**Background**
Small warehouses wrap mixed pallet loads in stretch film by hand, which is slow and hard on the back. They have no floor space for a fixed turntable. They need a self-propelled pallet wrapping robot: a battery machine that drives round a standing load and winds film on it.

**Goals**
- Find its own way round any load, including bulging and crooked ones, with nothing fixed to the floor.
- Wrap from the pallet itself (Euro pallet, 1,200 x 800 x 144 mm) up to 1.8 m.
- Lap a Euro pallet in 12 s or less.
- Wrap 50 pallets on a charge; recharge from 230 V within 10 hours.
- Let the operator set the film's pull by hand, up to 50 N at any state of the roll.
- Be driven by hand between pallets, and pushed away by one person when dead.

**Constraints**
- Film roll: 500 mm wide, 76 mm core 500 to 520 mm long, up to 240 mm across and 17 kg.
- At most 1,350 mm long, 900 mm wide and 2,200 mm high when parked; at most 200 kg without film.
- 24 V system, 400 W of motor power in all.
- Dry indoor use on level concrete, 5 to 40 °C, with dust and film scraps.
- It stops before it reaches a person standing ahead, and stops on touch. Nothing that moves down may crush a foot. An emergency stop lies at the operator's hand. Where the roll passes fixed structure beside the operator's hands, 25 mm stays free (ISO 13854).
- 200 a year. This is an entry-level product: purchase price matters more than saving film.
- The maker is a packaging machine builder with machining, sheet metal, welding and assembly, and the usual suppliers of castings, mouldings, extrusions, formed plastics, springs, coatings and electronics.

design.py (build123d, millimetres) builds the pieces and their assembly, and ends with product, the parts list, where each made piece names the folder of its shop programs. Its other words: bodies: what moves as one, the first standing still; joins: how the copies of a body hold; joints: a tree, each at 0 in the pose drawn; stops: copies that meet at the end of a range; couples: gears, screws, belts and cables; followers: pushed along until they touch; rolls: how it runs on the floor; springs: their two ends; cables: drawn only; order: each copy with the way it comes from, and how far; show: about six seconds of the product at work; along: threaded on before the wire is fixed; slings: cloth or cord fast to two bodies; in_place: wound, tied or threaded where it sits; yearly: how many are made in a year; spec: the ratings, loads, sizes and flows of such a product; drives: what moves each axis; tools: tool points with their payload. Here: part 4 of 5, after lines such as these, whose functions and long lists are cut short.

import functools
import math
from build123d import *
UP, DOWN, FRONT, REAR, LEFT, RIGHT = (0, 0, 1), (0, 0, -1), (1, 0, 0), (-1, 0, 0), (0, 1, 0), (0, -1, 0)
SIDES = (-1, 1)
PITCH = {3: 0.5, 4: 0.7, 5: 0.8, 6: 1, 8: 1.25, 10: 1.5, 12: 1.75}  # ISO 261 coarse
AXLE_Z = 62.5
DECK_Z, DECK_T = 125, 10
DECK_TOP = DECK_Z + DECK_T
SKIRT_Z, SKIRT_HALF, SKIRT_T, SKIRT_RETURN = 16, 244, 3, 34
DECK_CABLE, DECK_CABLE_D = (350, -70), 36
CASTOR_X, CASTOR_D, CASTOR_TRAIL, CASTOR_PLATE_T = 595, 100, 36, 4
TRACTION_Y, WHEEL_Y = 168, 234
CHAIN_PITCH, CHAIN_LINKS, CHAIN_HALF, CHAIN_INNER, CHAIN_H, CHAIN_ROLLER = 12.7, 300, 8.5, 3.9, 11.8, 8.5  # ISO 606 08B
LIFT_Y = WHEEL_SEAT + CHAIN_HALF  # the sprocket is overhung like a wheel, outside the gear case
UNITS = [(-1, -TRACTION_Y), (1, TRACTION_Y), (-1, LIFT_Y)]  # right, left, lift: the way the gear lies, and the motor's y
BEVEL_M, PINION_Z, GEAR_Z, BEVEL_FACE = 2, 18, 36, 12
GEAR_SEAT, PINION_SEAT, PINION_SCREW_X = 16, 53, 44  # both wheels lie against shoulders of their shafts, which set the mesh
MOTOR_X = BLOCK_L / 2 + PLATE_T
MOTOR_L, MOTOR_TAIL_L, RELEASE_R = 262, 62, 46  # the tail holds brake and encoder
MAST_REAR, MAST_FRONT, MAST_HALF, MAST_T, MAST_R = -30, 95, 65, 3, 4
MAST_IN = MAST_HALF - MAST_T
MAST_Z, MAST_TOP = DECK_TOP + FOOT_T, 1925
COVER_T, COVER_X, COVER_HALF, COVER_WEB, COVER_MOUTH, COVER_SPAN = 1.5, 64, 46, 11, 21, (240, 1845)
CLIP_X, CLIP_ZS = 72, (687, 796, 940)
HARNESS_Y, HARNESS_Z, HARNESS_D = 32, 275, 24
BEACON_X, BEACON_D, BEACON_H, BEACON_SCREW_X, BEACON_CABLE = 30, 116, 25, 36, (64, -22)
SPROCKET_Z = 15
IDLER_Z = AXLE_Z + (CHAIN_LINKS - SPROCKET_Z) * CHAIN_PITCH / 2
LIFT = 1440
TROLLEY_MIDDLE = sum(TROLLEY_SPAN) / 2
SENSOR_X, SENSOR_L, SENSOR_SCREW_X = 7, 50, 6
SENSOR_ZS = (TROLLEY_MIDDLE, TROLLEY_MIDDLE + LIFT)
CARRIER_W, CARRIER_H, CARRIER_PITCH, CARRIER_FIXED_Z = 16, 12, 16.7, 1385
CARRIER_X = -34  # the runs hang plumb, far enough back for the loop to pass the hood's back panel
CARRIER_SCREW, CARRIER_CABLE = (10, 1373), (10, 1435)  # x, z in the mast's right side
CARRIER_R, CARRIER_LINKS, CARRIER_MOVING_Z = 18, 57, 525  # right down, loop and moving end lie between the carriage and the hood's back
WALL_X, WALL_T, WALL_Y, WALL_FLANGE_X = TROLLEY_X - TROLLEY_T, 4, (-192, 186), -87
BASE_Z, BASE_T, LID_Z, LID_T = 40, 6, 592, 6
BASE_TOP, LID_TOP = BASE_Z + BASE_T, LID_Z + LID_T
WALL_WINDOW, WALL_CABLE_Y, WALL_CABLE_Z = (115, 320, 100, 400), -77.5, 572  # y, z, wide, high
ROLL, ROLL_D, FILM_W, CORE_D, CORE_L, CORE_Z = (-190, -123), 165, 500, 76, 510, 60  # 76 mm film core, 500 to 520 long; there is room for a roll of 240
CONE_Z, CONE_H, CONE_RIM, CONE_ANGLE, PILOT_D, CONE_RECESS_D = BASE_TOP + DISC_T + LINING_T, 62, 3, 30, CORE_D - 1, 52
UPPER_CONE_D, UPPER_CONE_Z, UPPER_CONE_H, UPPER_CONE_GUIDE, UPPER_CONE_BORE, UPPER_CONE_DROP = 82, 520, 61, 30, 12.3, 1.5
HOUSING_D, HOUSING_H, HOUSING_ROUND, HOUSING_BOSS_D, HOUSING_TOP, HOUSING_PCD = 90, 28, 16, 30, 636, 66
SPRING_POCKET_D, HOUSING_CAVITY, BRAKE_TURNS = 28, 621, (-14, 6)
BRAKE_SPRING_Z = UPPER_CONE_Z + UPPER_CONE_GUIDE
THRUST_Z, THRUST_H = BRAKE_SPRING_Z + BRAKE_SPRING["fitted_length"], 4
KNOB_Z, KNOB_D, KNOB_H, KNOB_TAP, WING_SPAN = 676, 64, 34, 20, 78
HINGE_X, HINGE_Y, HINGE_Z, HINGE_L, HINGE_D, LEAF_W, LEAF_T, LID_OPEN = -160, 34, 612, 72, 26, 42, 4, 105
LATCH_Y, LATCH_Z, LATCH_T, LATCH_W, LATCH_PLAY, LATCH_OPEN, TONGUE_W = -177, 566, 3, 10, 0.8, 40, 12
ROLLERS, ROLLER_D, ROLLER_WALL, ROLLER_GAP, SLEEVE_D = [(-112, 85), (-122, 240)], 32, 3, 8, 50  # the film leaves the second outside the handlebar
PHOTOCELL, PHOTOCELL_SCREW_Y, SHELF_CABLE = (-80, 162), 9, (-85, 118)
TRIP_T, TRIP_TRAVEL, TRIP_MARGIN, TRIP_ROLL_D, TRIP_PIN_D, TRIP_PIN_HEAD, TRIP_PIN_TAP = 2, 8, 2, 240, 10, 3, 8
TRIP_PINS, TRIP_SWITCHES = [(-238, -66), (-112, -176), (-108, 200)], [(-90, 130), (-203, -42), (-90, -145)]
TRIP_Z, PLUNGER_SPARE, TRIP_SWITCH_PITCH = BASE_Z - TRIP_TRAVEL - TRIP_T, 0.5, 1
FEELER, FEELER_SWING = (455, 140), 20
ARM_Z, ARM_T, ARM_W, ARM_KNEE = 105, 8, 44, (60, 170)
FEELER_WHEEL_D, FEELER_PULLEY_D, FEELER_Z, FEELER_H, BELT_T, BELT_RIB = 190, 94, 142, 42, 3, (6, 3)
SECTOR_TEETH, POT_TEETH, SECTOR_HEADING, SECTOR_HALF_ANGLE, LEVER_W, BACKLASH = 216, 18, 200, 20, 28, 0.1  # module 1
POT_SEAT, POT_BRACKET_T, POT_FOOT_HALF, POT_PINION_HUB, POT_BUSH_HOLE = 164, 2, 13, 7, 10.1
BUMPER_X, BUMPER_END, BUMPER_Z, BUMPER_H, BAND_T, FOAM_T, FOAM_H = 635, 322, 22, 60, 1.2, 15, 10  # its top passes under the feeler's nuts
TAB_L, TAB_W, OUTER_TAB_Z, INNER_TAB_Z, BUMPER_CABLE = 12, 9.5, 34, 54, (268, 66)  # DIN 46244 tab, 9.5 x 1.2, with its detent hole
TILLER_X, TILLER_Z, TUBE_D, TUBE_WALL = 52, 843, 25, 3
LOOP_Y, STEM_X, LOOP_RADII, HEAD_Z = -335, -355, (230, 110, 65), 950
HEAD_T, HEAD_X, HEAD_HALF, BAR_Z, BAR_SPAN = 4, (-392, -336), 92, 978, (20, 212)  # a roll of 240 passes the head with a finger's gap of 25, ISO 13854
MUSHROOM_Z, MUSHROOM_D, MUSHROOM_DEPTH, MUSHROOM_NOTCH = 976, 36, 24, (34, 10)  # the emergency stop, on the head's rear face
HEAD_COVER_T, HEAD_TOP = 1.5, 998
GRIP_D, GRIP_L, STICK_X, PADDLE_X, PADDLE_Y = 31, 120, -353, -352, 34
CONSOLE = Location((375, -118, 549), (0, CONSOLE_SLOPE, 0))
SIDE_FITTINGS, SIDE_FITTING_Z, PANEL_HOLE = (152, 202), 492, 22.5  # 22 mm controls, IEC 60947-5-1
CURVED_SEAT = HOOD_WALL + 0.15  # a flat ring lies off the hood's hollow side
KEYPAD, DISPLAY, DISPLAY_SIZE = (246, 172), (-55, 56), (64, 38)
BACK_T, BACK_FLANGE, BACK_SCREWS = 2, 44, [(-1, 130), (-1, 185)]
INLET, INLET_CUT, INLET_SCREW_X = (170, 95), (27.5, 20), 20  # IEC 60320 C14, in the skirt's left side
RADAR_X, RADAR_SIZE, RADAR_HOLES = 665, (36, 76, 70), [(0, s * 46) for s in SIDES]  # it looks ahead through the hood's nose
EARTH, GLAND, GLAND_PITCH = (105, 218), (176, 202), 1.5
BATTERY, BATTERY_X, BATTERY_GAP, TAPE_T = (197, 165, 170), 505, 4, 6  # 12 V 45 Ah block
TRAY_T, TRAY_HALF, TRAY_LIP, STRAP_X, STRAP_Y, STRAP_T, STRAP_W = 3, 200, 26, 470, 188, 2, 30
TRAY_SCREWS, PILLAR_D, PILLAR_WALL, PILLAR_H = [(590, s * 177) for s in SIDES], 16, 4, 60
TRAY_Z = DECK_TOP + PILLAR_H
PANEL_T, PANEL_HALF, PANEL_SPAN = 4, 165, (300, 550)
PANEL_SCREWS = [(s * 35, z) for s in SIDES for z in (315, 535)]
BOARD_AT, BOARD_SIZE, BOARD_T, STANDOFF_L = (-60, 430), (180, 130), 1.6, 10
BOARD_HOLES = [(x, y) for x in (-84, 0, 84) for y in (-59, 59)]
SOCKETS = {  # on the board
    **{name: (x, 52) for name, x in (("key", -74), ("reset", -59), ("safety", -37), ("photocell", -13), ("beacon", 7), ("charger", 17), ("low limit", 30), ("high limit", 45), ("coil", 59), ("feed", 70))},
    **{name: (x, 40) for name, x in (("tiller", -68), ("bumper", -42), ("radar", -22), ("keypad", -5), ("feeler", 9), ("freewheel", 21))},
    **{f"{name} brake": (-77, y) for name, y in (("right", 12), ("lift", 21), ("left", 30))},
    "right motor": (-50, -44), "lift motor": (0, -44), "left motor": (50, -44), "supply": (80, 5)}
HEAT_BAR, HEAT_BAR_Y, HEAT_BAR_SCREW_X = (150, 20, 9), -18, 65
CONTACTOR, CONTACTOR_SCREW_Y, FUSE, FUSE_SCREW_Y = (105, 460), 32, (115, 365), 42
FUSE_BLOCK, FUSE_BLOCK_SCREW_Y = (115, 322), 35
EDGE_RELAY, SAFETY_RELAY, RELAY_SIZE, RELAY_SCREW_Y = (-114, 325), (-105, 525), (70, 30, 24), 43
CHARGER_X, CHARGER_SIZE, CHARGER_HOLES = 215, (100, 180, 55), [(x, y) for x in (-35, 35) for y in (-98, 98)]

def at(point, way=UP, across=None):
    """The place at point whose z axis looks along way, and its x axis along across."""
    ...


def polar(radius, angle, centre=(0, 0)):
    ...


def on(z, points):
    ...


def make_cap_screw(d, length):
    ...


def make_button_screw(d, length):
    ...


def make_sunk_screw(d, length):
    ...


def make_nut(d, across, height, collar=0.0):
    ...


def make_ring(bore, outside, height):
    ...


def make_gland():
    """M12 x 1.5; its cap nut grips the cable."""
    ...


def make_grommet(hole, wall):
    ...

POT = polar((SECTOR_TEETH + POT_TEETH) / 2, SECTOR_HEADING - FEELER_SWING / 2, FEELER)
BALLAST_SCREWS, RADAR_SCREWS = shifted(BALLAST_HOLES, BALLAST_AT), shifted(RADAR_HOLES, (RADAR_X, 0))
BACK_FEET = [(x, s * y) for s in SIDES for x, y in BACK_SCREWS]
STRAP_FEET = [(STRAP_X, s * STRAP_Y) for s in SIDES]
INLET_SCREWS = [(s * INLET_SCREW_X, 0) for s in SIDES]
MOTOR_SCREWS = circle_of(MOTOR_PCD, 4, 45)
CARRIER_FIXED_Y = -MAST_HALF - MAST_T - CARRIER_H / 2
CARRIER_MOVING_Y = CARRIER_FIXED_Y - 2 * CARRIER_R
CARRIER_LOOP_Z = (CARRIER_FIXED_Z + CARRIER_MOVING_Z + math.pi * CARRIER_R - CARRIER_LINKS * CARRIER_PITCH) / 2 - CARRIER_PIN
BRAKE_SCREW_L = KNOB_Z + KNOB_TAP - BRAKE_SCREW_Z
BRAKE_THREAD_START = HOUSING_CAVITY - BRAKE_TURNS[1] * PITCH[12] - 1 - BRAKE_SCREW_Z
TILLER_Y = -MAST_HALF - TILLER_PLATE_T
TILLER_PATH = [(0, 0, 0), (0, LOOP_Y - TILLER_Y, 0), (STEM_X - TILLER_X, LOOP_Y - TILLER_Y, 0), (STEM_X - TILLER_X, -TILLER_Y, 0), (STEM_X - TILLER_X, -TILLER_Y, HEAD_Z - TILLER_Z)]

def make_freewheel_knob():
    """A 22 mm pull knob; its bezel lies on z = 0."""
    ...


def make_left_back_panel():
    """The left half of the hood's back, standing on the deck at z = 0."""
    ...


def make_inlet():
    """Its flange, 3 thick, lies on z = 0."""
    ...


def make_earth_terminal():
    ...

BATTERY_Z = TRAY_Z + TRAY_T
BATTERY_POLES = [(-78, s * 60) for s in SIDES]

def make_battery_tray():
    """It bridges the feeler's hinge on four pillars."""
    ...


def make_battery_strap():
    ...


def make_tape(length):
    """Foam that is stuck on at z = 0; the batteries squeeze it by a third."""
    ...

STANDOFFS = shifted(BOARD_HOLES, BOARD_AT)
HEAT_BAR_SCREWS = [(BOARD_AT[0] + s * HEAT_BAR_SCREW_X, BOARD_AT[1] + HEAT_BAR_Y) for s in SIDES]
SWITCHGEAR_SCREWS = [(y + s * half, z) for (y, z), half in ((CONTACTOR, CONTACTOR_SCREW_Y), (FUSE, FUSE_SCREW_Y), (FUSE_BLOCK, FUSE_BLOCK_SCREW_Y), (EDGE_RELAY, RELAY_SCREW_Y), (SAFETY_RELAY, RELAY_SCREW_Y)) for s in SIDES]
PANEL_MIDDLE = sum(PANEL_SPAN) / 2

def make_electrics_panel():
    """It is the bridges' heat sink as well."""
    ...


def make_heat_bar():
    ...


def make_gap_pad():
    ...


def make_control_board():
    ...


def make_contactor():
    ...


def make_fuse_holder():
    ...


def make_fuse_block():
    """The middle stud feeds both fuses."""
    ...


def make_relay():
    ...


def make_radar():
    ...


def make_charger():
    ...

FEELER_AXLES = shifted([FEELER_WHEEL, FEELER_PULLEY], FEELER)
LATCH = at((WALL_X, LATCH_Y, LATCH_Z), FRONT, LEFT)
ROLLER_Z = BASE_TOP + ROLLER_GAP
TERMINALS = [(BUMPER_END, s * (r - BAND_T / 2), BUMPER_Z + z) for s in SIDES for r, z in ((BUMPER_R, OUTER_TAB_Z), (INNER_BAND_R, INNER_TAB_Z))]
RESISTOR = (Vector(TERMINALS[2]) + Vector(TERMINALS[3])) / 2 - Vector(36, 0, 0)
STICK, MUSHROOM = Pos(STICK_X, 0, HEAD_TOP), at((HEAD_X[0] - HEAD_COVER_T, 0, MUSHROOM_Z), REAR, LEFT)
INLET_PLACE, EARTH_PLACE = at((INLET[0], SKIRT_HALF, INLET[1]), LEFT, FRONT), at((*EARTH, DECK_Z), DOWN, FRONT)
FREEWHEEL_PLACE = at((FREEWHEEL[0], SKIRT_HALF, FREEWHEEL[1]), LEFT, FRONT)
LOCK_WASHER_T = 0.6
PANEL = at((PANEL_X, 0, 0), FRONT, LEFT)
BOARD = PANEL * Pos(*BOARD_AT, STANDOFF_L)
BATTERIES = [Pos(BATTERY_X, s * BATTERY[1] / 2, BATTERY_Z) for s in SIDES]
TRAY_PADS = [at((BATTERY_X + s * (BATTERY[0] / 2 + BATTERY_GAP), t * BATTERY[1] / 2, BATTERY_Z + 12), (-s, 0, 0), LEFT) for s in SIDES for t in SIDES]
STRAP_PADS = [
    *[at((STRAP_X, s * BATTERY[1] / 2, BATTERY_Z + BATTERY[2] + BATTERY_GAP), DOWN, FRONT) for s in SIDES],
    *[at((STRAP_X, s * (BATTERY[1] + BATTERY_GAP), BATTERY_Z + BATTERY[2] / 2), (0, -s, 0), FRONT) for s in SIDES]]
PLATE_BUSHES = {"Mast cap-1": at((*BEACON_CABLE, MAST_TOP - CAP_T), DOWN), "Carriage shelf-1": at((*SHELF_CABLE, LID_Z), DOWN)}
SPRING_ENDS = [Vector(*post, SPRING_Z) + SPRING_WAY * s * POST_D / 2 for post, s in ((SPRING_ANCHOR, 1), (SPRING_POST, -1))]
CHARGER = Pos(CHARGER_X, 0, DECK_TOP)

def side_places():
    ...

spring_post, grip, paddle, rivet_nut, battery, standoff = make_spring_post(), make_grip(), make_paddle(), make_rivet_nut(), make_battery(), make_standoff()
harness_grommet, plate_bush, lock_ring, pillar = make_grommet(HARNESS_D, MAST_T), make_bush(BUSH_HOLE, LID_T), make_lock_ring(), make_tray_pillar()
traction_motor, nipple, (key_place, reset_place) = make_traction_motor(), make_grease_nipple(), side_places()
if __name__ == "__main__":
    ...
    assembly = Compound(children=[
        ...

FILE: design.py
        Pos(0, 0, DECK_TOP) * make_left_back_panel(),  # Left back panel-1
        *[Pos(x, y, DECK_TOP + BACK_T) * make_button_screw(6, 10) for x, y in BACK_FEET],  # Back panel screw
        INLET_PLACE * make_inlet(),  # Mains inlet-1
        *[INLET_PLACE * Pos(x, y, 3) * make_button_screw(3, 12) for x, y in INLET_SCREWS],  # Inlet screw
        *[INLET_PLACE * at((x, y, -SKIRT_T), DOWN) * make_nut(3, 5.5, 2.4, 1.6) for x, y in INLET_SCREWS],  # Inlet nut
        EARTH_PLACE * Pos(0, 0, LOCK_WASHER_T) * make_earth_terminal(),  # Earth terminal-1
        *[EARTH_PLACE * Pos(0, 0, z) * make_ring(5.3, 10, LOCK_WASHER_T) for z in (0, LOCK_WASHER_T + 1)],  # Earth washer
        EARTH_PLACE * Pos(0, 0, 2 * LOCK_WASHER_T + 1) * make_cap_screw(5, 10),  # Earth screw-1
        Pos(*GLAND, DECK_TOP) * make_gland(),  # Mains gland-1
        FREEWHEEL_PLACE * make_freewheel_knob(),  # Freewheel knob-1
        *[place * Pos(0, 0, -wall - 5) * lock_ring for place, wall in ((STICK, HEAD_COVER_T), (key_place, CURVED_SEAT), (reset_place, CURVED_SEAT), (MUSHROOM, HEAD_COVER_T), (FREEWHEEL_PLACE, SKIRT_T))],  # Lock ring

        Pos(*DECK_CABLE, DECK_Z) * make_grommet(DECK_CABLE_D, DECK_T),  # Deck grommet-1
        *[Pos(x, y, DECK_TOP) * pillar for x, y in STRAP_FEET + TRAY_SCREWS],  # Tray pillar
        Pos(BATTERY_X, 0, TRAY_Z) * make_battery_tray(),  # Battery tray-1
        *[Pos(x, y, BATTERY_Z) * make_cap_screw(6, 80) for x, y in TRAY_SCREWS],  # Tray screw
        *[place * battery for place in BATTERIES],  # Battery
        Pos(STRAP_X, 0, BATTERY_Z) * make_battery_strap(),  # Battery strap-1
        *[place * make_tape(100) for place in STRAP_PADS],  # Strap pad
        *[place * make_tape(15) for place in TRAY_PADS],  # Tray pad
        *[Pos(x, y, BATTERY_Z + STRAP_T) * make_cap_screw(6, 80) for x, y in STRAP_FEET],  # Strap screw
        CHARGER * make_charger(),  # Charger-1
        *[CHARGER * Pos(x, y, 4) * make_cap_screw(4, 12) for x, y in CHARGER_HOLES],  # Charger screw
        Pos(RADAR_X, 0, DECK_TOP) * make_radar(),  # Radar-1
        *[Pos(x, y, DECK_TOP + 4) * make_cap_screw(4, 12) for x, y in RADAR_SCREWS],  # Radar screw
        PANEL * Pos(0, PANEL_MIDDLE, -PANEL_T) * make_electrics_panel(),  # Electrics panel-1
        *[PANEL * Pos(y, z) * make_button_screw(5, 10) for y, z in PANEL_SCREWS],  # Panel screw
        *[PANEL * Pos(y, z) * standoff for y, z in STANDOFFS],  # Board pillar
        BOARD * Pos(0, HEAT_BAR_Y, -STANDOFF_L) * make_heat_bar(),  # Heat bar-1
        *[PANEL * at((y, z, -PANEL_T), DOWN) * make_sunk_screw(4, 12) for y, z in HEAT_BAR_SCREWS],  # Heat bar screw
        BOARD * Pos(0, HEAT_BAR_Y, HEAT_BAR[2] - STANDOFF_L) * make_gap_pad(),  # Gap pad-1
        BOARD * make_control_board(),  # Control board-1
        *[BOARD * Pos(x, y, BOARD_T) * make_cap_screw(3, 6) for x, y in BOARD_HOLES],  # Board screw
        PANEL * Pos(*CONTACTOR) * make_contactor(),  # Contactor-1
        PANEL * Pos(*FUSE) * make_fuse_holder(),  # Main fuse-1
        PANEL * Pos(*FUSE_BLOCK) * make_fuse_block(),  # Fuse block-1
        PANEL * Pos(*EDGE_RELAY) * make_relay(),  # Edge relay-1
        PANEL * Pos(*SAFETY_RELAY) * make_relay(),  # Safety relay-1
        *[PANEL * Pos(y, z, 4) * make_cap_screw(4, 8) for y, z in SWITCHGEAR_SCREWS],  # Switchgear screw
    ])


# ---------------------------------------------------------------- the product

STEEL, SHEET, C45, FREE_CUTTING, STAINLESS = "mild steel S235", "steel DC01", "steel C45", "free-cutting steel 11SMnPb30", "stainless steel 304"
ALUMINIUM, ALUMINIUM_SHEET, ACETAL, NYLON, SPRING_STRIP = "aluminium 6061-T6", "aluminium 5052-H32", "acetal (POM)", "PA6", "stainless spring steel 301"
BLACK, ZINC, BRIGHT, BLACKENED, PLASTIC, RUBBER, PALE = "black paint", "zinc steel", "aluminium", "blackened steel", "black plastic", "black rubber", "#dcdad2 plastic"
MADE = {
    "Deck": (STEEL, BLACK), "Skirt": (STEEL, BLACK), "Gear pan": (STEEL, BLACK), "Ballast": (STEEL, BLACK),
    "Bearing block": (STEEL, BLACKENED), "Motor plate": (STEEL, BLACKENED), "Wheel shaft": (C45, "steel"), "Chain comb": (STEEL, BLACKENED),
    "Wheel spacer": (FREE_CUTTING, BLACKENED), "Hub cap": (ALUMINIUM, BRIGHT),
    "Mast": (STEEL, BLACK), "Mast side": (STEEL, BLACK), "Mast foot": (STEEL, BLACK), "Mast cover": (SHEET, BLACK), "Mast cap": (STEEL, BLACK), "Idler axle": (FREE_CUTTING, BLACKENED),
    "Trolley": (ALUMINIUM, BRIGHT), "Slider": (ACETAL, PLASTIC), "Chain anchor": (STEEL, BLACKENED),
    "Carriage wall": (STEEL, BLACK), "Carriage base": (STEEL, BLACK), "Carriage shelf": (STEEL, BLACK), "Lid": (STEEL, ZINC), "Latch hook": (STEEL, ZINC),
    "Cone spindle": (FREE_CUTTING, BLACKENED), "Cone": (ALUMINIUM, BRIGHT), "Brake disc": (STAINLESS, "stainless steel"), "Upper cone": (NYLON, PLASTIC),
    "Brake housing": (ALUMINIUM, BRIGHT), "Brake spring": ("spring steel", "steel"), "Brake screw": (FREE_CUTTING, ZINC),
    "Roller axle": (FREE_CUTTING, BLACKENED), "Roller": (ALUMINIUM, BRIGHT), "Roller sleeve": ("rubber NBR", RUBBER),
    "Feeler hub": (ALUMINIUM, BRIGHT), "Feeler shaft": (C45, "steel"), "Feeler spacer": (FREE_CUTTING, BLACKENED), "Feeler arm": ("structural steel S355", BLACK), "Sector": (STEEL, BLACKENED),
    "Feeler axle": (FREE_CUTTING, ZINC), "Feeler wheel": (NYLON, PALE), "Feeler pulley": (NYLON, PALE), "Stop post": (FREE_CUTTING, BLACKENED), "Spring post": (FREE_CUTTING, BLACKENED),
    "Feeler spring": ("spring steel", "steel"), "Potentiometer bracket": (SHEET, ZINC), "Potentiometer pinion": ("brass C360", "brass"),
    "Outer band": (SPRING_STRIP, "stainless steel"), "Inner band": (SPRING_STRIP, "stainless steel"), "Bumper foam": ("foam", "#1e2a20 rubber"),
    "Bumper spacer": (ACETAL, PLASTIC), "Bumper pad": (ACETAL, PLASTIC),
    "Tiller plate": (STEEL, BLACK), "Backing plate": (STEEL, BLACK), "Tiller tube": (STEEL, BLACK), "Head bracket": (STEEL, BLACK), "Handlebar": (STEEL, BLACK), "Head cover": (SHEET, BLACK),
    "Hood": ("ABS", "#f0d80c plastic"), "Right back panel": (SHEET, BLACK), "Left back panel": (SHEET, BLACK),
    "Battery tray": (STEEL, ZINC), "Battery strap": (SHEET, ZINC), "Electrics panel": (ALUMINIUM_SHEET, BRIGHT), "Heat bar": (ALUMINIUM, BRIGHT), "Control board": ("FR4", "green plastic"),
    "Bearing spacer": (FREE_CUTTING, BLACKENED), "Hub spacer": (FREE_CUTTING, BLACKENED), "Idler guard": (SHEET, BLACKENED),
    "Trip plate": (SHEET, BLACK), "Trip pin": (FREE_CUTTING, BLACKENED), "Tray pillar": (STEEL, ZINC), "Carrier plate": (STEEL, BLACK), "Carrier lug": (STEEL, BLACK)}
STANDARD = {  # screws in tapped holes are set with medium threadlocker; the earth screw has toothed washers instead, and the tension screws a locking patch
    "ISO4762 M3x6": ["Board screw"], "ISO4762 M4x6": ["Latch stop"], "ISO4762 M4x8": ["Switchgear screw"], "ISO4762 M4x10": ["Bracket screw"], "ISO4762 M4x12": ["Charger screw", "Radar screw"],
    "ISO4762 M4x20": ["Photocell screw"], "ISO4762 M4x25": ["Beacon screw"], "ISO4762 M5x10": ["Earth screw"], "ISO4762 M5x16": ["Motor screw"],
    "ISO4762 M6x16": ["Plate screw", "Latch screw", "Feeler hub screw", "Comb screw"], "ISO4762 M6x35": ["Trolley screw", "Spring post screw"], "ISO4762 M6x80": ["Strap screw", "Tray screw"], "ISO4017 M6x60": ["Tension screw"],
    "ISO4762 M8x12": ["Castor screw"], "ISO4762 M8x16": ["Sprocket screw"], "ISO4762 M8x20": ["Carriage screw", "Tiller screw", "Foot screw"], "ISO4762 M8x35": ["Stop post screw"], "ISO4762 M10x70": ["Ballast screw"],
    "ISO7380 M3x6": ["Fixed end screw", "Moving end screw"], "ISO7380 M3x12": ["Inlet screw"], "ISO7380 M4x6": ["Head screw"], "ISO7380 M4x10": ["Limit switch screw", "Holder screw", "Pan floor screw"],
    "ISO7380 M5x8": ["Cover screw", "Trip screw"], "ISO7380 M5x10": ["Cap screw", "Panel screw", "Carrier plate screw"], "ISO7380 M5x12": ["Hood screw"],
    "ISO7380 M6x10": ["Hinge screw", "Back panel screw"], "ISO7380 M6x12": ["Pan screw"], "ISO7380 M6x35": ["Bumper screw"], "ISO7380 M8x12": ["Feeler screw"],
    "ISO10642 M4x10": ["Disc screw"], "ISO10642 M4x12": ["Heat bar screw"], "ISO10642 M5x16": ["Housing screw"], "ISO10642 M6x16": ["Base screw", "Shelf screw"],
    "ISO10642 M8x25": ["Block screw", "Hub screw"],
    "ISO4026 M3x4": ["Potentiometer set screw"], "ISO4026 M5x8": ["Pinion set screw"], "ISO2338 4x12": ["Plate dowel", "Deck dowel"],
    "ISO10511 M3": ["Inlet nut"], "ISO7040 M6": ["Latch nut", "Bumper nut"], "ISO7040 M12": ["Axle nut"], "ISO4035 M10x0.75": ["Potentiometer nut"], "ISO4035 M12x1": ["Paddle nut"],
    "ISO7089 M6": ["Trolley washer"], "ISO7089 M8": ["Foot washer"], "ISO7089 M12": ["Axle washer"], "DIN137 M6": ["Latch wave washer"], "DIN6799 9": ["Bearing clip", "Brake clip"], "DIN6799 12": ["Idler clip"],
    "CLINCH M5": ["Cover nut", "Panel nut", "Fixed end nut"], "GLAND M12": ["Mains gland"],
    "BEARING 6204": ["Shaft bearing inner ring", "Shaft bearing outer ring"],  # C3 clearance, sealed on both sides
    "BEARING 6001": ["Small bearing inner ring", "Small bearing outer ring"], "BEARING 6003": ["Feeler bearing inner ring", "Feeler bearing outer ring"]}


def thread(male, d, start, end, pitch=None):
    return {"male": male, "d": d, "pitch": pitch or PITCH[d], "from": list(start), "to": list(end)}


def bought(name, material, finish, grams, *threads, **more):
    return {"bought": name, "material": material, "finish": finish, "grams": grams, **({"threads": list(threads)} if threads else {}), **more}


def copies(name, *numbers):
    """copies("Pin", 3) is the first three; copies("Pin", 4, 6) runs from the fourth to the sixth."""
    first, last = (1, *numbers)[-2:]
    return [f"{name}-{k}" for k in range(first, last + 1)]


def one(*names):
    return [f"{name}-1" for name in names]


TRACTION = "planetary gearmotor, permanent magnet 24 V 150 W, 12:1, 250 rpm, with 24 V 8 W spring-applied brake 0.7 N m, its hand release for a Bowden cable, and two-channel Hall encoder"
HOIST = "planetary gearmotor, permanent magnet 24 V 100 W, 75:1, 40 rpm, with 24 V 8 W spring-applied brake 0.5 N m and two-channel Hall encoder"
TRIP_SWITCH = "plunger switch M12 x 1, 24 V 3 A, two normally closed contacts with forced opening after 1.5, travel 9"
CASTOR, WHEEL, IDLER_UNIT = "swivel castor 100 x 32, plate 100 x 82, 150 kg", "drive wheel 125 x 40, polyurethane on aluminium, keyed bore 20", "idler sprocket 08B, 15 teeth, with ball bearing, bore 16"
HINGE, POTENTIOMETER, CARRIER, KEYBOARD = "steel hinge 72 x 84 with stop at 105 degrees", "potentiometer 5k linear, conductive plastic, 340 degrees, without end stops", "cable carrier 12 x 16, R18", "membrane keypad 5 V with display and serial link"
MOTOR_THREADS = [thread(False, 5, (x, y, 0), (x, y, 10)) for x, y in MOTOR_SCREWS]
PANEL_THREAD = thread(True, 22, (0, 0, 0), (0, 0, -14), 1)
BOUGHT = {
    "Castor plate": bought(CASTOR, "steel", ZINC, 300), "Castor fork": bought(CASTOR, "steel", ZINC, 320), "Castor wheel": bought(CASTOR, "PA6", PALE, 200),
    "Traction motor": bought(TRACTION, "steel", BLACK, 3600, *MOTOR_THREADS), "Traction motor shaft": bought(TRACTION, "steel", "steel", 60),

    "Lift motor": bought(HOIST, "steel", BLACK, 3750, *MOTOR_THREADS), "Lift motor shaft": bought(HOIST, "steel", "steel", 60),
    "Bevel pinion": bought("bevel pinion, module 2, 18 teeth, induction-hardened, keyed bore 12", "steel C45", "steel", 110, thread(False, 5, (0, -14, PINION_SCREW_X), (0, -6, PINION_SCREW_X))),
    "Bevel gear": bought("bevel gear, module 2, 36 teeth, induction-hardened, keyed bore 20", "steel C45", "steel", 310),
    "Parallel key": bought("parallel key DIN 6885 A 6 x 6 x 16", "steel C45", "steel", 4),
    "Wheel centre": bought(WHEEL, "aluminium", "#77797a paint", 560), "Wheel tread": bought(WHEEL, "polyurethane", "#16301f plastic", 165),
    "Sprocket": bought("sprocket 08B, 15 teeth, keyed bore 20", "steel C45", BLACKENED, 310),
    "Idler": bought(IDLER_UNIT, "steel", BLACKENED, 210), "Idler inner ring": bought(IDLER_UNIT, "steel", "steel", 35),
    "Idler shim": bought("shim ring DIN 988 16 x 22 x 1.5", "steel", "steel", 2),
    "Chain": bought("roller chain ISO 606 08B-1, 300 links, closed by a connecting link", "steel", BLACKENED, 2630),
    "Grease nipple": bought("flush grease nipple DIN 3405 A, M6", "steel", ZINC, 2, thread(True, 6, (0, 0, 0), (0, 0, -6))),
    "Mast grommet": bought("rubber grommet for a 24 hole", "rubber", RUBBER, 4), "Skirt grommet": bought("rubber grommet for a 14 hole", "rubber", RUBBER, 2),
    "Deck grommet": bought("rubber grommet for a 36 hole", "rubber", RUBBER, 8),
    **{f"{name} bush": bought(f"cable bush for a 9 hole, {length} long", "PA6", PLASTIC, 1) for name, length in (("Mast", 2 * MAST_T), ("Wall", WALL_T), ("Plate", LID_T))},
    "Tiller bush": bought("cable bush for a 16 hole, 19 long", "PA6", PLASTIC, 2),
    "Beacon": bought("flashing LED beacon 24 V 3 W, amber, low", "PC", "#f08a14 plastic", 160),
    "Limit switch": bought("inductive limit switch 24 V, 25 x 25 x 50, 5 mm range", "PBT", PLASTIC, 60, *[thread(False, 4, (s * SENSOR_SCREW_X, 0, 0), (s * SENSOR_SCREW_X, -9, 0)) for s in SIDES]),
    "Cable holder": bought("cable tie holder with M4 thread", "PA6", PLASTIC, 2, thread(False, 4, (0, 0, 0), (0, 0, 8))),
    "Emergency stop": bought("emergency stop button 22 mm, low mushroom 36, latching, 24 V 3 A, two normally closed contacts", "PC", "#c0281e plastic", 45, PANEL_THREAD),
    "Cable carrier": bought(f"{CARRIER}, {CARRIER_LINKS} links", "PA6", "#2a2a2a plastic", 117, flexible=True),
    **{f"Carrier {end} end": bought(f"{CARRIER}, {end} end bracket with strain relief", "PA6", PLASTIC, 3) for end in ("fixed", "moving")},
    "Buffer": bought("rubber buffer 15 x 10 with M5 stud", "rubber", RUBBER, 5, thread(True, 5, (0, 0, 0), (0, 0, -8))),
    "Trip switch": bought(TRIP_SWITCH, "brass", PLASTIC, 22, thread(True, 12, (0, 0, 0), (0, 0, -BASE_T), TRIP_SWITCH_PITCH)), "Trip plunger": bought(TRIP_SWITCH, "stainless steel", "steel", 3),
    "Hinge fixed leaf": bought(HINGE, "steel", ZINC, 300), "Hinge moving leaf": bought(HINGE, "steel", ZINC, 160),
    "Film roll": bought("stretch film 500 wide on a 76 core", "LDPE", "#e4e4e6 plastic", 7600, prop=True),
    "Brake lining": bought("friction ring 120 x 90 x 3", "phenolic laminate", "#4a4038 plastic", 28),
    "Thrust bearing": bought("thrust needle bearing AXK 1226 with its two washers", "steel", "steel", 10),
    "Wing nut": bought("wing nut M12, polyamide with steel insert", "PA6", PLASTIC, 40, thread(False, 12, (0, 0, 0), (0, 0, 15))),
    "Star knob": bought("star knob DIN 6336, 63, M12", "PA6", PLASTIC, 75, thread(False, 12, (0, 0, 0), (0, 0, KNOB_TAP))),
    "Photocell": bought("diffuse photocell 24 V, 1 m", "ABS", PLASTIC, 25),
    **{f"{name} washer": bought("large washer ISO 7093 M8", "steel", ZINC, 6) for name in ("Feeler", "Sprocket")},
    "Stop sleeve": bought("hollow rubber spring 40 x 23, 90 Shore A, for a 20 pin", "rubber", RUBBER, 26),
    "Feeler belt": bought("endless flat belt 41 x 3 with guide rib", "rubber NBR", RUBBER, 160, inside=PALE),
    "Potentiometer": bought(POTENTIOMETER, "aluminium", BRIGHT, 20, thread(True, 10, (0, 0, 0), (0, 0, 8), 0.75)), "Potentiometer shaft": bought(POTENTIOMETER, "stainless steel", "steel", 8),
    "Band terminal": bought("insulated crimp receptacle 9.5 x 1.2, red", "brass", "#c8201c plastic", 3),
    "Contact strip": bought("conductive sponge rubber strip 13 x 20, with conductive adhesive", "foam", RUBBER, 108),
    "End resistor": bought("resistor 8k2, sealed in a sleeve on its leads", "PVC", PLASTIC, 1),
    "Edge relay": bought("safety edge relay 24 V, for an edge with 8k2 end resistor, two contacts 3 A", "PC", "#e0c020 plastic", 110),
    "Safety relay": bought("safety relay 24 V 2 W, two channels with test pulses and cross-fault detection, feedback input, 20 ms, contacts 6 A", "PC", "#e0c020 plastic", 140),
    "Radar": bought("safety radar sensor 60 GHz, 24 V 4 W, with a set field, 100 ms, two contacts", "PBT", PLASTIC, 240),
    "Freewheel knob": bought("latching pull knob 22 mm with two Bowden cables and an interlock contact 24 V 3 A", "PA6", PLASTIC, 150, PANEL_THREAD),
    "Grip": bought("handlebar grip for a 25 tube", "rubber", RUBBER, 40),
    "Drive stick": bought("joystick switch 22 mm, four ways, 24 V", "PA6", "#8c8c8c plastic", 60, PANEL_THREAD),
    "Paddle switch": bought("paddle switch 24 V, M12 bush", "PA6", PLASTIC, 20, thread(True, 12, (0, 0, 0), (0, 0, -14), 1)),
    "Hood nut": bought("blind rivet nut M5", "aluminium", BRIGHT, 1, thread(False, 5, (0, 0, 1), (0, 0, -11)), set=True),
    "Keypad": bought(KEYBOARD, "PET", "#c6cf3c plastic", 85), "Display": bought(KEYBOARD, "PC", "#6a5a3c plastic", 20),
    "Key switch": bought("key switch 22 mm, 24 V 3 A", "PA6", PLASTIC, 60, PANEL_THREAD), "Reset button": bought("push button 22 mm, 24 V 3 A, three normally open contacts", "PA6", PLASTIC, 35, PANEL_THREAD),
    "Mains inlet": bought("appliance inlet IEC 60320 C14, 230 V 10 A, with insulating boot", "PA6", PLASTIC, 15),
    "Earth terminal": bought("crimp ring terminal M5, 1.5 mm2", "brass", "brass", 1), "Earth washer": bought("toothed lock washer DIN 6798 A 5.3", "steel", ZINC, 0.3),
    "Lock ring": bought("ring nut M22 x 1 for panel controls", "PA6", PLASTIC, 2, thread(False, 22, (0, 0, 0), (0, 0, 5), 1)),
    "Battery": bought("sealed gel battery 12 V 45 Ah", "ABS", "#55585c plastic", 14000),
    "Strap pad": bought("foam tape 30 x 6, self-adhesive, 100 long", "foam", RUBBER, 2), "Tray pad": bought("foam tape 30 x 6, self-adhesive, 15 long", "foam", RUBBER, 0.3),
    "Charger": bought("battery charger 230 V to 24 V 6 A, double insulated, with fuses and a drive interlock contact", "PC", PLASTIC, 1100),
    "Board pillar": bought("hexagon pillar M3 x 10, male and female", "brass", "brass", 2, thread(True, 3, (0, 0, 0), (0, 0, 0.3 - PANEL_T)), thread(False, 3, (0, 0, STANDOFF_L), (0, 0, STANDOFF_L - 7))),
    "Gap pad": bought("thermal gap pad 1 mm, 3 W/mK, insulating, self-adhesive", "silicone", "#7f8fa8 rubber", 8),
    "Contactor": bought("DC contactor 80 A, coil 24 V 7 W, with mirror contact", "PA6", PLASTIC, 400), "Main fuse": bought("fuse 40 A 32 V in its holder", "PA6", PLASTIC, 60),
    "Fuse block": bought("blade fuse block, two ways, with fuses 3 A and 10 A 32 V", "PA6", PLASTIC, 45)}
MORE = {
    "Brake housing": {"threads": [thread(False, 12, (0, 0, HOUSING_CAVITY - LID_TOP), (0, 0, HOUSING_TOP - LID_TOP))]},
    "Brake screw": {"threads": [thread(True, 12, (0, 0, BRAKE_THREAD_START), (0, 0, BRAKE_SCREW_L))]},
    "Feeler axle": {"threads": [thread(True, 12, (0, 0, -26), (0, 0, -4))]},
    "Inner band": {"inside": BLACK}}


def joint(name, kind, parent, child, point, axis, **more):
    return {"name": name, "type": kind, "on": parent, "moves": child, "at": list(point), "axis": list(axis), **more}


def hinge(name, parent, point, axis, **more):
    return joint(name, "hinge", parent, name, point, axis, **more)


def put(names, way=UP, travel=30):
    return {"put": [names] if isinstance(names, str) else names, "from": list(way), "travel": travel}


def slip(names, *path):
    return {"put": [names] if isinstance(names, str) else names, "path": [list(move) for move in path]}


def built(name, steps_, way=UP, travel=30):
    return [{"group": name, "steps": steps_}, put("@" + name, way, travel)]


def start(*names):
    return {"put": list(names)}


def rings(kind, k):
    return [f"{kind} bearing inner ring-{k}", f"{kind} bearing outer ring-{k}"]


def drive_unit(k):
    s, motor = UNITS[k - 1][0], ("Traction motor", "Traction motor", "Lift motor")[k - 1]
    out, inward, keyway, n = (0, s, 0), (0, -s, 0), (0, 0, -s), k if k < 3 else 1
    return built(f"drive unit {k}", [
        start(f"Wheel shaft-{k}"), put(f"Parallel key-{k}", keyway, 10), put(f"Bevel gear-{k}", out, 90),
        put(rings("Shaft", 2 * k - 1), inward, 20), put(rings("Shaft", 2 * k), out, 70), put(f"Bearing block-{2 * k - 1}", inward, 25), put(f"Bearing block-{2 * k}", out, 70),
        *([put("Wheel spacer-3", out, 55), put("Parallel key-6", keyway, 10), *[put(part, out, 45) for part in one("Sprocket", "Sprocket washer", "Sprocket screw")]] if k == 3 else []),
        put(copies("Plate dowel", 2 * k - 1, 2 * k), FRONT, 15),
        *built(f"motor {k}", [
            start(f"Motor plate-{k}"), put([f"{motor}-{n}", f"{motor} shaft-{n}"], FRONT, 40), put(copies("Motor screw", 4 * k - 3, 4 * k), REAR, 20),
            put(f"Bevel pinion-{k}", REAR, 30), put(f"Pinion set screw-{k}", keyway, 10)], FRONT, 40),
        put(copies("Plate screw", 4 * k - 3, 4 * k), FRONT, 20)], DOWN, 130)


def road_wheel(k):
    out = (0, SIDES[k - 1], 0)
    return [put(f"Wheel spacer-{k}", out, 55), put(f"Parallel key-{3 + k}", (0, 0, -SIDES[k - 1]), 10), put([f"Wheel centre-{k}", f"Wheel tread-{k}"], out, 45), put(f"Hub cap-{k}", out, 10), put(f"Hub screw-{k}", out, 30)]


def on_bearings(body, k, spacer):
    """A body with the small bearings k and k + 1 pressed into its ends, and that spacer between them."""
    return built(f"{body} on bearings", [start(body), put(rings("Small", k), DOWN, 20), put(f"Bearing spacer-{spacer}"), put(rings("Small", k + 1), UP, 20)], UP, 50)


def film_roller(k):
    return built(f"roller {k}", [
        start(f"Roller-{k}"), put(rings("Small", 2 * k + 1), DOWN, 20), put(f"Roller axle-{k}", UP, 550), put(rings("Small", 2 * k + 2), UP, 20), put(copies("Bearing clip", 2 * k, 2 * k + 1), REAR, 15),
        *([put("Roller sleeve-1", UP, 540)] if k == 1 else [])], REAR, 80)


def lay(body, radii, points):
    """The way of a cable along straight runs between points, with rounded corners."""
    line = [Vector(*p) for p in points]
    ways = [(b - a).normalized() for a, b in zip(line, line[1:])]
    through = [(line[0], ways[0])]
    for corner, into, out, radius in zip(line[1:], ways, ways[1:], radii):
        back = radius * math.tan(math.radians(into.get_angle(out)) / 2)
        middle = [(corner + (out - into).normalized() * (math.hypot(radius, back) - radius), (into + out).normalized())] if radius > 50 else []
        through += [(corner - into * back, into), *middle, (corner + out * back, out)]
    return [[body, list(p), list(w)] for p, w in [*through, (line[-1], ways[-1])]]


def cable(d, *points, colour="black", body="frame", then=()):
    return {"d": d, "finish": f"{colour} rubber", "through": lay(body, [3 * d] * len(points), points) + list(then)}


def spot(place, *point):
    return tuple((place * Pos(*point)).position)


def plug(name, out, aside=0):
    """A lead leaves its socket on the board, straight out as far as x = out."""
    x, y, z = spot(BOARD, SOCKETS[name][0], SOCKETS[name][1] + aside, BOARD_T)
    return (x, y, z), (out, y, z)


def to_mast(name, lane, y, z):
    """From a socket down a lane in front of the board, to a grommet in the mast."""
    first, turn = plug(name, lane)
    return first, turn, (lane, turn[1], HARNESS_Z + 45), (lane, y, z)


def to_deck(first, x, y, z):
    """From a socket or terminal through the deck's grommet, x and y off its middle, down to z."""
    return first, (200, *first[1:]), (DECK_CABLE[0] + x, DECK_CABLE[1] + y, first[2]), (DECK_CABLE[0] + x, DECK_CABLE[1] + y, z)


def to_motor(name, y, z, lane, low):
    return *to_deck(plug(name, 0)[0], *lane, low), (DECK_CABLE[0] + lane[0], y, z), (MOTOR_X + MOTOR_L, y, z)


def cables():
    minus, link_a, link_b, plus = [spot(place, x, y, BATTERY[2] + 3) for place in BATTERIES for x, y in BATTERY_POLES]
    fuse_out, fuse_in = [spot(PANEL, FUSE[0] + s * 20, FUSE[1], 28) for s in SIDES]
    control_out, block_in, charger_out = [spot(PANEL, FUSE_BLOCK[0] + y, FUSE_BLOCK[1], 28) for y in (-18, 0, 18)]
    main_out, main_in = [spot(PANEL, CONTACTOR[0] + s * 13, CONTACTOR[1] - 22, 52) for s in SIDES]
    raised, ahead = lambda p, z: (p[0], p[1], z), lambda p, x: (x, p[1], p[2])
    relay, charger = lambda y: spot(PANEL, EDGE_RELAY[0] + y, EDGE_RELAY[1], RELAY_SIZE[2]), lambda y: [spot(CHARGER, CHARGER_SIZE[0] / 2 + x, y, 30) for x in (0, 20)]
    tiller = [Vector(TILLER_X, TILLER_Y, TILLER_Z) + Vector(*p) for p in TILLER_PATH]
    loop, gap_y, lug, over, slack, run_x = CARRIER_LOOP_Z - CARRIER_R, MAST_IN - 7.5, spot(EARTH_PLACE, 19, 0, LOCK_WASHER_T + 2.2), minus[2] + 30, 215, WALL_X - 16
    resistor_way, trip_z = (Vector(TERMINALS[3]) - Vector(TERMINALS[2])).normalized(), BASE_TOP + 6
    safety, release_z, tail = spot(PANEL, SAFETY_RELAY[0] + 8, SAFETY_RELAY[1], RELAY_SIZE[2]), AXLE_Z + RELEASE_R, MOTOR_X + MOTOR_L
    knob = lambda up, depth: spot(FREEWHEEL_PLACE, math.sqrt(11 ** 2 - up ** 2), -up, -depth)
    trip = lambda k, heading: on(trip_z, [polar(r, heading, TRIP_SWITCHES[k]) for r in (8.5, 28)])
    return [
        cable(6, link_a, raised(link_a, over), raised(link_b, over), link_b),
        cable(6, *plug("supply", 400, -3.6), raised(minus, plug("supply", 0, -3.6)[0][2]), minus),
        cable(6, plus, raised(plus, over), (230, fuse_in[1], over), ahead(fuse_in, 190), fuse_in, colour="red"),
        cable(6, fuse_out, ahead(fuse_out, 180), ahead(main_in, 180), main_in, colour="red"),
        cable(6, main_out, ahead(main_out, 180), *plug("supply", 180, 3.6)[::-1], colour="red"),
        cable(6, fuse_out, ahead(fuse_out, 150), ahead(block_in, 150), block_in, colour="red"),
        cable(2, *plug("feed", 135), (135, 45, 450), (122, 45, FUSE_BLOCK[1]), (122, control_out[1] - 3, FUSE_BLOCK[1]), colour="red"),
        cable(4, *plug("coil", 140), raised(plug("coil", 140)[1], 522), (115, CONTACTOR[0], 522), (115, CONTACTOR[0], CONTACTOR[1] + 35)),
        *[cable(7, *to_motor(f"{name} motor", y, AXLE_Z, lane, low)) for name, y, lane, low in (("right", -TRACTION_Y, (-5, -8), AXLE_Z), ("left", TRACTION_Y, (-5, 8), 90), ("lift", LIFT_Y, (7, 7), AXLE_Z))],
        *[cable(5, *to_motor(f"{name} brake", y, 45, lane, 45)) for name, y, lane in (("right", -TRACTION_Y, (1, -1)), ("left", TRACTION_Y, (11, -1)), ("lift", LIFT_Y, (-11, 0)))],
        cable(5, *plug("bumper", 165), ahead(relay(-15), 165), relay(-15)),
        cable(6, *plug("safety", 165), ahead(safety, 165), safety),
        cable(3, (115, CONTACTOR[0] + 14, CONTACTOR[1] + 35), (115, CONTACTOR[0] + 14, SAFETY_RELAY[1] + 7), (115, SAFETY_RELAY[0] + RELAY_SIZE[0] / 2, SAFETY_RELAY[1] + 7)),
        cable(5, *plug("radar", 190), raised(plug("radar", 190)[1], 260), (370, -20, 260), (370, -20, TRAY_Z - 13), (RADAR_X - RADAR_SIZE[0] / 2, -20, TRAY_Z - 13)),
        # The freewheel knob's interlock lead, and its two Bowden cables
        cable(3, *to_deck(plug("freewheel", 0)[0], 9.5, -7.5, 98), (372, -40, 98), (372, 200, 98), ahead(knob(7, 16), 372), knob(7, 16)),
        *[{"d": 5, "finish": "grey rubber", "through": lay("frame", (35, 35), [knob(3 * s, 25), ahead(knob(3 * s, 25), x), (x, y, release_z), (tail, y, release_z)])} for (s, y), x in zip(UNITS, (402, 388))],
        *[cable(2, *to_deck(relay(15 - s * 1.5), 4 + s * 1.5, -10, 100 + 2 * s), (330, -212, 100 + 2 * s), (BUMPER_CABLE[0], -212, BUMPER_CABLE[1] + s * 1.5), (BUMPER_CABLE[0], y, BUMPER_CABLE[1] + s * 1.5),
                (BUMPER_CABLE[0] + 14, y, end[2]), ahead(end, BUMPER_END - 31), ahead(end, BUMPER_END - 26)) for s, y, end in zip(SIDES, (-262, -256), TERMINALS)],
        *[cable(1.5, ahead(end, BUMPER_END - 26), ahead(end, RESISTOR.X), RESISTOR + resistor_way * s * 5) for s, end in zip(SIDES, TERMINALS[2:])],
        cable(4, *plug("feeler", 200), (POT[0], 60, plug("feeler", 0)[0][2]), (POT[0], 60, POT_SEAT - 12), (POT[0], POT[1] - 19, POT_SEAT - 12)),
        # The hood's three leads hang in loops, so that it slides 400 forward, which bares their plugs on the board
        cable(5, *plug("keypad", 175), raised(plug("keypad", 175)[1], 510), (250, 45, 510), (250, 45, slack), (300, 45, slack), (300, 45, 493), spot(CONSOLE, *DISPLAY, -65), spot(CONSOLE, *DISPLAY, -14)),
        *[cable(d, *plug(name, x + 25), (x + 25, -155, 470), (x + 25, -155, slack), raised(spot(place, 0, 0, -60), slack), spot(place, 0, 0, -60), spot(place, 0, 0, -38))
          for d, name, x, place in zip((4, 5), ("key", "reset"), SIDE_FITTINGS, side_places())],
        cable(6, *to_mast("tiller", 143, -36, HARNESS_Z), (77, -36, HARNESS_Z), (77, -36, 700), (77, -gap_y, 740), (TILLER_X, -gap_y, 775), (TILLER_X, -32, 810), (TILLER_X, -32, TILLER_Z), (TILLER_X, -MAST_HALF, TILLER_Z),
              then=lay("frame", (*LOOP_RADII, 18), [*tiller[:-1], tiller[-1] + Vector(0, 0, 8), (STICK_X - 4, 0, HEAD_TOP - 28)])),
        *[cable(1.5, (STICK_X + t * 2, s * 10.8, HEAD_TOP - 24), (PADDLE_X + t * 2, s * PADDLE_Y, HEAD_TOP - 24), (PADDLE_X + t * 2, s * PADDLE_Y, HEAD_TOP - 14)) for s in SIDES for t in SIDES],
        # Four cores of the tiller's cable run on from the stick's terminals to the emergency stop
        *[cable(1.5, (STICK_X - 10.5, s * 3, MUSHROOM_Z + t * 3), (HEAD_X[0] - HEAD_COVER_T + MUSHROOM_DEPTH, s * 3, MUSHROOM_Z + t * 3), colour="red") for s in SIDES for t in SIDES],
        cable(4, *to_mast("beacon", 149, -28, HARNESS_Z + 4), (80, -28, HARNESS_Z + 4), (80, -28, COVER_SPAN[1]), (*BEACON_CABLE, MAST_TOP - 35), (*BEACON_CABLE, MAST_TOP + 8)),
        # Seven cores, of the kind made for carriers and a bend of four diameters. It arches from the mast into the fixed end, and hangs from a tie at each end
        cable(4, *to_mast("photocell", 155, -28, HARNESS_Z - 4), (71, -28, HARNESS_Z - 4), (71, -28, 600), (CLIP_X, -48, 650), (CLIP_X, -48, 1250), (CLIP_X, -gap_y, 1300), (CARRIER_CABLE[0], -49, 1330),
              *[(CARRIER_CABLE[0], y, CARRIER_CABLE[1]) for y in (-49, CARRIER_FIXED_Y - 8)], *[(CARRIER_X, CARRIER_FIXED_Y, z) for z in (CARRIER_CABLE[1], CARRIER_FIXED_Z)], colour="#c8c8c8",
              then=lay("carriage", [CARRIER_R - 0.1] * 2 + [12] * 6, [
                  (CARRIER_X, CARRIER_FIXED_Y, CARRIER_LOOP_Z + 5), (CARRIER_X, CARRIER_FIXED_Y, loop), (CARRIER_X, CARRIER_MOVING_Y, loop), (CARRIER_X, CARRIER_MOVING_Y, WALL_CABLE_Z),
                  (WALL_X + 7, WALL_CABLE_Y, WALL_CABLE_Z), (run_x, WALL_CABLE_Y, WALL_CABLE_Z), (run_x, -46, WALL_CABLE_Z), (run_x, -46, trip_z), *trip(2, 80)[::-1]])),
        # It is looped through the three trip switches, whose contacts lie in series in each channel
        cable(4, *trip(2, 120), (-135, -45, trip_z), *trip(1, 10)[::-1], body="carriage"), cable(4, *trip(1, 45), (run_x, 50, trip_z), *trip(0, 280)[::-1], body="carriage"),
        cable(4, *trip(0, 65), (run_x + 4, 175, trip_z), (run_x + 4, 175, WALL_CABLE_Z), (*SHELF_CABLE, WALL_CABLE_Z), (*SHELF_CABLE, LID_TOP + 14), (PHOTOCELL[0], PHOTOCELL[1] - 17, LID_TOP + 8), body="carriage"),
        cable(4, *to_mast("low limit", 143, 36, HARNESS_Z), (84, 36, HARNESS_Z), (71, gap_y, SENSOR_ZS[0]), (SENSOR_X + 12.5, gap_y, SENSOR_ZS[0])),
        cable(4, *to_mast("high limit", 155, 28, HARNESS_Z - 4), (71, 28, HARNESS_Z - 4), (71, 28, 1640), (71, gap_y, 1680), (40, gap_y, SENSOR_ZS[1]), (SENSOR_X + 12.5, gap_y, SENSOR_ZS[1])),
        cable(3, spot(INLET_PLACE, -6, 0, -20), spot(INLET_PLACE, -6, 0, -32), ahead(lug, lug[0] + 16), lug, colour="green"),
        cable(6.5, spot(INLET_PLACE, GLAND[0] - INLET[0], 0, -20), (*GLAND, INLET[1]), (*GLAND, DECK_TOP + 42), (GLAND[0], CHARGER_SIZE[1] / 2, DECK_TOP + 42)),
        cable(4, *charger(80), raised(charger(80)[1], plug("charger", 0)[0][2]), *plug("charger", 200)[::-1]),
        cable(3, *charger(65), raised(charger(65)[1], FUSE_BLOCK[1]), ahead(charger_out, 190), charger_out, colour="red"),
        cable(3, *charger(-70), (285, -170, 300), (285, -170, over), (minus[0] - 5, minus[1] - 4, over), (minus[0] - 5, minus[1] - 4, minus[2]))]


LIFT_RATIO = CHAIN_PITCH * SPROCKET_Z / 360
UPPER_CONE_RISE = LID_Z - UPPER_CONE_Z - UPPER_CONE_H
NUT_TRAVEL = 360 * (KNOB_Z - HOUSING_TOP - 15) / PITCH[12]
SHAFT_RINGS = lambda k: copies("Shaft bearing inner ring", 2 * k - 1, 2 * k)
INNER, OUTER = "Small bearing inner ring", "Small bearing outer ring"
SMALL_BODIES = ["Cone-1", *copies("Roller", 2), *one("Feeler wheel", "Feeler pulley")]
ARM_WAY = Vector(*ARM_KNEE).normalized()
PLUNGERS = [f"{place} plunger" for place in ("left", "rear", "right")]

product = {
    "name": "Self-propelled pallet wrapping robot",
    "yearly": 200,
    "pieces": {
        **{name: {"folder": name.lower().replace(" ", "_"), "material": material, "finish": finish, **MORE.get(name, {})} for name, (material, finish) in MADE.items()},
        **{name: {"bought": size, **({"finish": ZINC} if size.startswith("ISO") else {})} for size, names in STANDARD.items() for name in names},
        **BOUGHT},
    "bodies": {
        "frame": ["Deck-1"],
        **{f"{side} wheel": [f"{name}-{k}" for name in ("Wheel shaft", "Wheel spacer", "Wheel centre", "Wheel tread", "Hub cap", "Hub screw", "Bevel gear", "Parallel key")] + [f"Parallel key-{3 + k}"] + SHAFT_RINGS(k)
           for k, side in ((1, "right"), (2, "left"))},
        **{f"{side} motor": [shaft, f"Bevel pinion-{k}", f"Pinion set screw-{k}"] for k, side, shaft in ((1, "right", "Traction motor shaft-1"), (2, "left", "Traction motor shaft-2"), (3, "lift", "Lift motor shaft-1"))},
        "lift shaft": ["Wheel shaft-3", "Wheel spacer-3", *one("Sprocket", "Sprocket washer", "Sprocket screw"), "Bevel gear-3", "Parallel key-3", "Parallel key-6", *SHAFT_RINGS(3)],
        "idler": ["Idler-1"],
        "castor fork": ["Castor fork-1"],
        "castor wheel": ["Castor wheel-1"],
        "carriage": [*one("Trolley", "Chain anchor", "Chain comb", "Carriage wall", "Carriage base", "Carriage shelf", "Hinge fixed leaf", "Latch wave washer", "Latch screw", "Latch nut", "Latch stop", "Cone spindle", "Photocell",
                          "Carrier lug", "Carrier moving end", "Moving end screw", "Bearing spacer", "Brake disc", "Wall bush"), "Plate bush-2",
                     *copies("Slider", 4), *copies("Trolley washer", 10), *copies("Trolley screw", 10), *copies("Comb screw", 2), *copies("Buffer", 4), *copies("Carriage screw", 4), *copies("Hinge screw", 2), *copies("Base screw", 3),
                     *copies("Shelf screw", 2), *copies("Disc screw", 3), *copies("Trip switch", 3), *copies("Roller axle", 2), *copies("Photocell screw", 2), *copies(INNER, 6), *copies("Bearing clip", 5)],
        "trip plate": ["Trip plate-1", *copies("Trip pin", 3), *copies("Trip screw", 3)],
        **{name: [copy] for name, copy in zip(PLUNGERS, copies("Trip plunger", 3))},
        "latch": ["Latch hook-1"],
        "lid": [*one("Lid", "Hinge moving leaf", "Brake housing"), *copies("Hinge screw", 3, 4), *copies("Housing screw", 3)],
        "brake knob": [*one("Brake screw", "Star knob", "Thrust bearing"), *copies("Brake clip", 2)],
        "lock nut": ["Wing nut-1"],
        "film roll": [*one("Cone", "Film roll", "Brake lining"), *copies(OUTER, 2)],
        "upper cone": one("Upper cone", "Brake spring"),
        "rubber roller": ["Roller-1", "Roller sleeve-1", *copies(OUTER, 3, 4)],
        "guide roller": ["Roller-2", *copies(OUTER, 5, 6)],
        "feeler": [*one("Feeler shaft", "Feeler spacer", "Hub spacer", "Feeler arm", "Sector", "Feeler belt"), "Spring post-2", "Spring post screw-2", *copies("Bearing spacer", 2, 3), *copies(INNER, 7, 10), *copies("Bearing clip", 6, 7),
                   *[copy for name in ("Feeler bearing inner ring", "Feeler washer", "Feeler screw", "Feeler axle", "Axle washer", "Axle nut") for copy in copies(name, 2)]],
        "feeler wheel": ["Feeler wheel-1", *copies(OUTER, 7, 8)],
        "feeler pulley": ["Feeler pulley-1", *copies(OUTER, 9, 10)],
        "potentiometer": one("Potentiometer shaft", "Potentiometer pinion", "Potentiometer set screw")},
    "joins": [
        *[[f"{a}-1", f"{b}-1", "weld"] for a, b in (("Skirt", "Deck"), ("Mast side", "Mast"), ("Mast", "Mast foot"), ("Mast side", "Mast foot"), ("Carriage base", "Carriage wall"), ("Carriage shelf", "Carriage wall"),
                                                      ("Carrier lug", "Carriage wall"), ("Backing plate", "Mast"), ("Tiller tube", "Tiller plate"), ("Head bracket", "Tiller tube"))],
        *[[bar, "Head bracket-1", "weld"] for bar in copies("Handlebar", 2)],
        *[[f"Shaft bearing inner ring-{k}", f"Wheel shaft-{(k + 1) // 2}", "press"] for k in range(1, 7)],
        *[[f"{OUTER}-{k}", SMALL_BODIES[(k - 1) // 2], "press"] for k in range(1, 11)],
        *[[f"Plate dowel-{k}", f"Bearing block-{k}", "press"] for k in range(1, 7)], *[[dowel, "Deck-1", "press"] for dowel in copies("Deck dowel", 4)],
        *[[ring, "Feeler hub-1", "press"] for ring in copies("Feeler bearing outer ring", 2)],
        *[["Cable carrier-1", end, "snap"] for end in one("Carrier fixed end", "Carrier moving end")],
        *[[f"Plate bush-{k}", wall, "press"] for k, wall in enumerate(PLATE_BUSHES, 1)],
        ["Mast bush-1", "Mast-1", "press"], ["Wall bush-1", "Carriage wall-1", "press"], ["Tiller bush-1", "Backing plate-1", "press"],  # all bushes are pushed in and hold by barbs of their own
        *[[nut, f"{sheet}-1", "press"] for name, count, sheet in (("Cover", 4, "Mast cover"), ("Panel", 4, "Mast"), ("Fixed end", 1, "Mast")) for nut in copies(f"{name} nut", count)],
        *[[nut, "Hood-1", "crimp"] for nut in copies("Hood nut", 4)],
        *[[f"Grip-{k}", f"Handlebar-{k}", "press"] for k in (1, 2)],
        *[[foam, band, "glue"] for foam in copies("Bumper foam", 2) for band in one("Outer band", "Inner band")],
        *[[terminal, band, "press"] for terminal, band in zip(copies("Band terminal", 4), 2 * one("Outer band", "Inner band"))],  # pushed on; their rolled edges spring on the tabs
        ["Contact strip-1", "Inner band-1", "glue"],
        *[[tape, f"Battery {holder.lower()}-1", "glue"] for holder in ("Tray", "Strap") for tape in copies(f"{holder} pad", 4)],
        ["Star knob-1", "Brake screw-1", "glue"],  # screwed home with strong threadlocker
        ["Roller sleeve-1", "Roller-1", "press"], ["Stop sleeve-1", "Stop post-1", "press"], ["Brake lining-1", "Cone-1", "glue"], ["Keypad-1", "Hood-1", "glue"], ["Gap pad-1", "Heat bar-1", "glue"], ["Film roll-1", "Cone-1", "rests"]],

    "joints": [
        hinge("right wheel", "frame", (0, -WHEEL_Y, AXLE_Z), LEFT), hinge("left wheel", "frame", (0, WHEEL_Y, AXLE_Z), LEFT),
        *[hinge(f"{side} motor", "frame", (MOTOR_X, y, AXLE_Z), FRONT) for side, (_, y) in zip(("right", "left", "lift"), UNITS)],
        hinge("lift shaft", "frame", (0, 0, AXLE_Z), LEFT), hinge("idler", "frame", (0, 0, IDLER_Z), LEFT),
        joint("lift", "slide", "frame", "carriage", (MAST_REAR, 0, TROLLEY_MIDDLE), UP, range=[0, LIFT]),
        hinge("castor fork", "frame", (CASTOR_X, 0, DECK_Z - 15), UP), hinge("castor wheel", "castor fork", (CASTOR_X - CASTOR_TRAIL, 0, CASTOR_D / 2), LEFT),
        hinge("latch", "carriage", LATCH.position, FRONT, range=[0, LATCH_OPEN], holds_by=["Latch wave washer-1", "Latch hook-1"]),
        hinge("lid", "carriage", (HINGE_X, HINGE_Y, HINGE_Z), REAR, range=[0, LID_OPEN], after={"latch": LATCH_OPEN}, holds_by=["Latch hook-1", "Lid-1"]),
        joint("trip plate", "slide", "carriage", "trip plate", (*TRIP_PINS[0], BASE_Z), UP, range=[0, TRIP_TRAVEL], holds_by="load"),  # what the carriage comes down on lifts it; it falls back on its pins' heads
        *[joint(name, "slide", "carriage", name, (*switch, BASE_Z), UP, range=[-PLUNGER_SPARE, TRIP_TRAVEL + PLUNGER_SPARE]) for name, switch in zip(PLUNGERS, TRIP_SWITCHES)],
        # Backed off beyond this range, as for a longer core, the brake screw lifts the upper cone by its clip
        joint("brake knob", "screw", "lid", "brake knob", (*ROLL, HOUSING_TOP), UP, pitch=PITCH[12], range=[360 * BRAKE_TURNS[0], 360 * UPPER_CONE_DROP / PITCH[12]], after={"lock nut": NUT_TRAVEL}),
        joint("lock nut", "screw", "brake knob", "lock nut", (*ROLL, HOUSING_TOP), UP, pitch=PITCH[12], range=[0, NUT_TRAVEL]),
        # The roll's core turns both cones, and the film turns the rollers; each has a free hinge
        hinge("film roll", "carriage", (*ROLL, CONE_Z), UP),
        joint("upper cone", "turn-slide", "lid", "upper cone", (*ROLL, BRAKE_SPRING_Z), UP, range=[0, UPPER_CONE_RISE]),
        hinge("rubber roller", "carriage", (*ROLLERS[0], ROLLER_Z), UP), hinge("guide roller", "carriage", (*ROLLERS[1], ROLLER_Z), UP),
        hinge("feeler", "frame", (*FEELER, DECK_TOP), UP, range=[-FEELER_SWING, 0]),
        hinge("feeler wheel", "feeler", (*FEELER_AXLES[0], FEELER_Z), UP), hinge("feeler pulley", "feeler", (*FEELER_AXLES[1], FEELER_Z), UP),
        hinge("potentiometer", "frame", (*POT, POT_SEAT), UP)],
    "stops": [
        {"joint": "lift", "at": 0, "between": ["Buffer-1", "Deck-1"]}, {"joint": "lift", "at": LIFT, "between": ["Buffer-3", "Mast cap-1"]},
        {"joint": "feeler", "at": 0, "between": ["Feeler arm-1", "Stop sleeve-1"]}, {"joint": "feeler", "at": -FEELER_SWING, "between": ["Feeler arm-1", "Stop post-2"]},
        {"joint": "trip plate", "at": 0, "between": ["Trip pin-1", "Carriage base-1"]}, {"joint": "trip plate", "at": TRIP_TRAVEL, "between": ["Trip plate-1", "Carriage base-1"]},
        {"joint": "upper cone.slide", "at": 0, "between": ["Upper cone-1", "Film roll-1"]}, {"joint": "upper cone.slide", "at": UPPER_CONE_RISE, "between": ["Upper cone-1", "Lid-1"]},
        {"joint": "latch", "at": 0, "between": ["Latch hook-1", "Lid-1"]}, {"joint": "latch", "at": LATCH_OPEN, "between": ["Latch hook-1", "Latch stop-1"]},
        {"joint": "lid", "at": 0, "between": ["Lid-1", "Carriage wall-1"]}, {"joint": "lid", "at": LID_OPEN, "between": ["Hinge moving leaf-1", "Hinge fixed leaf-1"]}],
    "couples": [
        {"follows": "right motor", "drive": "right wheel", "ratio": GEAR_Z / PINION_Z, "between": ["Bevel pinion-1", "Bevel gear-1"]},
        {"follows": "left motor", "drive": "left wheel", "ratio": -GEAR_Z / PINION_Z, "between": ["Bevel pinion-2", "Bevel gear-2"]},
        {"follows": "lift shaft", "drive": "lift", "ratio": 1 / LIFT_RATIO, "between": ["Sprocket-1", "Chain anchor-1"], "belt": "Chain-1"},
        {"follows": "lift motor", "drive": "lift shaft", "ratio": GEAR_Z / PINION_Z, "between": ["Bevel pinion-3", "Bevel gear-3"]},
        {"follows": "idler", "drive": "lift shaft", "between": ["Idler-1", "Sprocket-1"], "belt": "Chain-1"},
        {"follows": "feeler pulley", "drive": "feeler wheel", "between": ["Feeler pulley-1", "Feeler wheel-1"], "belt": "Feeler belt-1"},
        {"follows": "potentiometer", "drive": "feeler", "ratio": -SECTOR_TEETH / POT_TEETH, "between": ["Potentiometer pinion-1", "Sector-1"]}],
    "followers": [{"joint": name, "between": [copy, "Trip plate-1"], "toward": -1} for name, copy in zip(PLUNGERS, copies("Trip plunger", 3))],
    "springs": [
        {"copy": "Feeler spring-1", "from": ["frame", list(SPRING_ENDS[0])], "to": ["feeler", list(SPRING_ENDS[1])]},
        {"copy": "Brake spring-1", "from": ["upper cone", [*ROLL, BRAKE_SPRING_Z]], "to": ["brake knob", [*ROLL, THRUST_Z]]}],
    "slings": [["Cable carrier-1", "frame", "carriage"]],
    "rolls": {"along": list(FRONT), "wheels": [["right wheel", "Wheel tread-1"], ["left wheel", "Wheel tread-2"], ["castor wheel", "Castor wheel-1"]]},
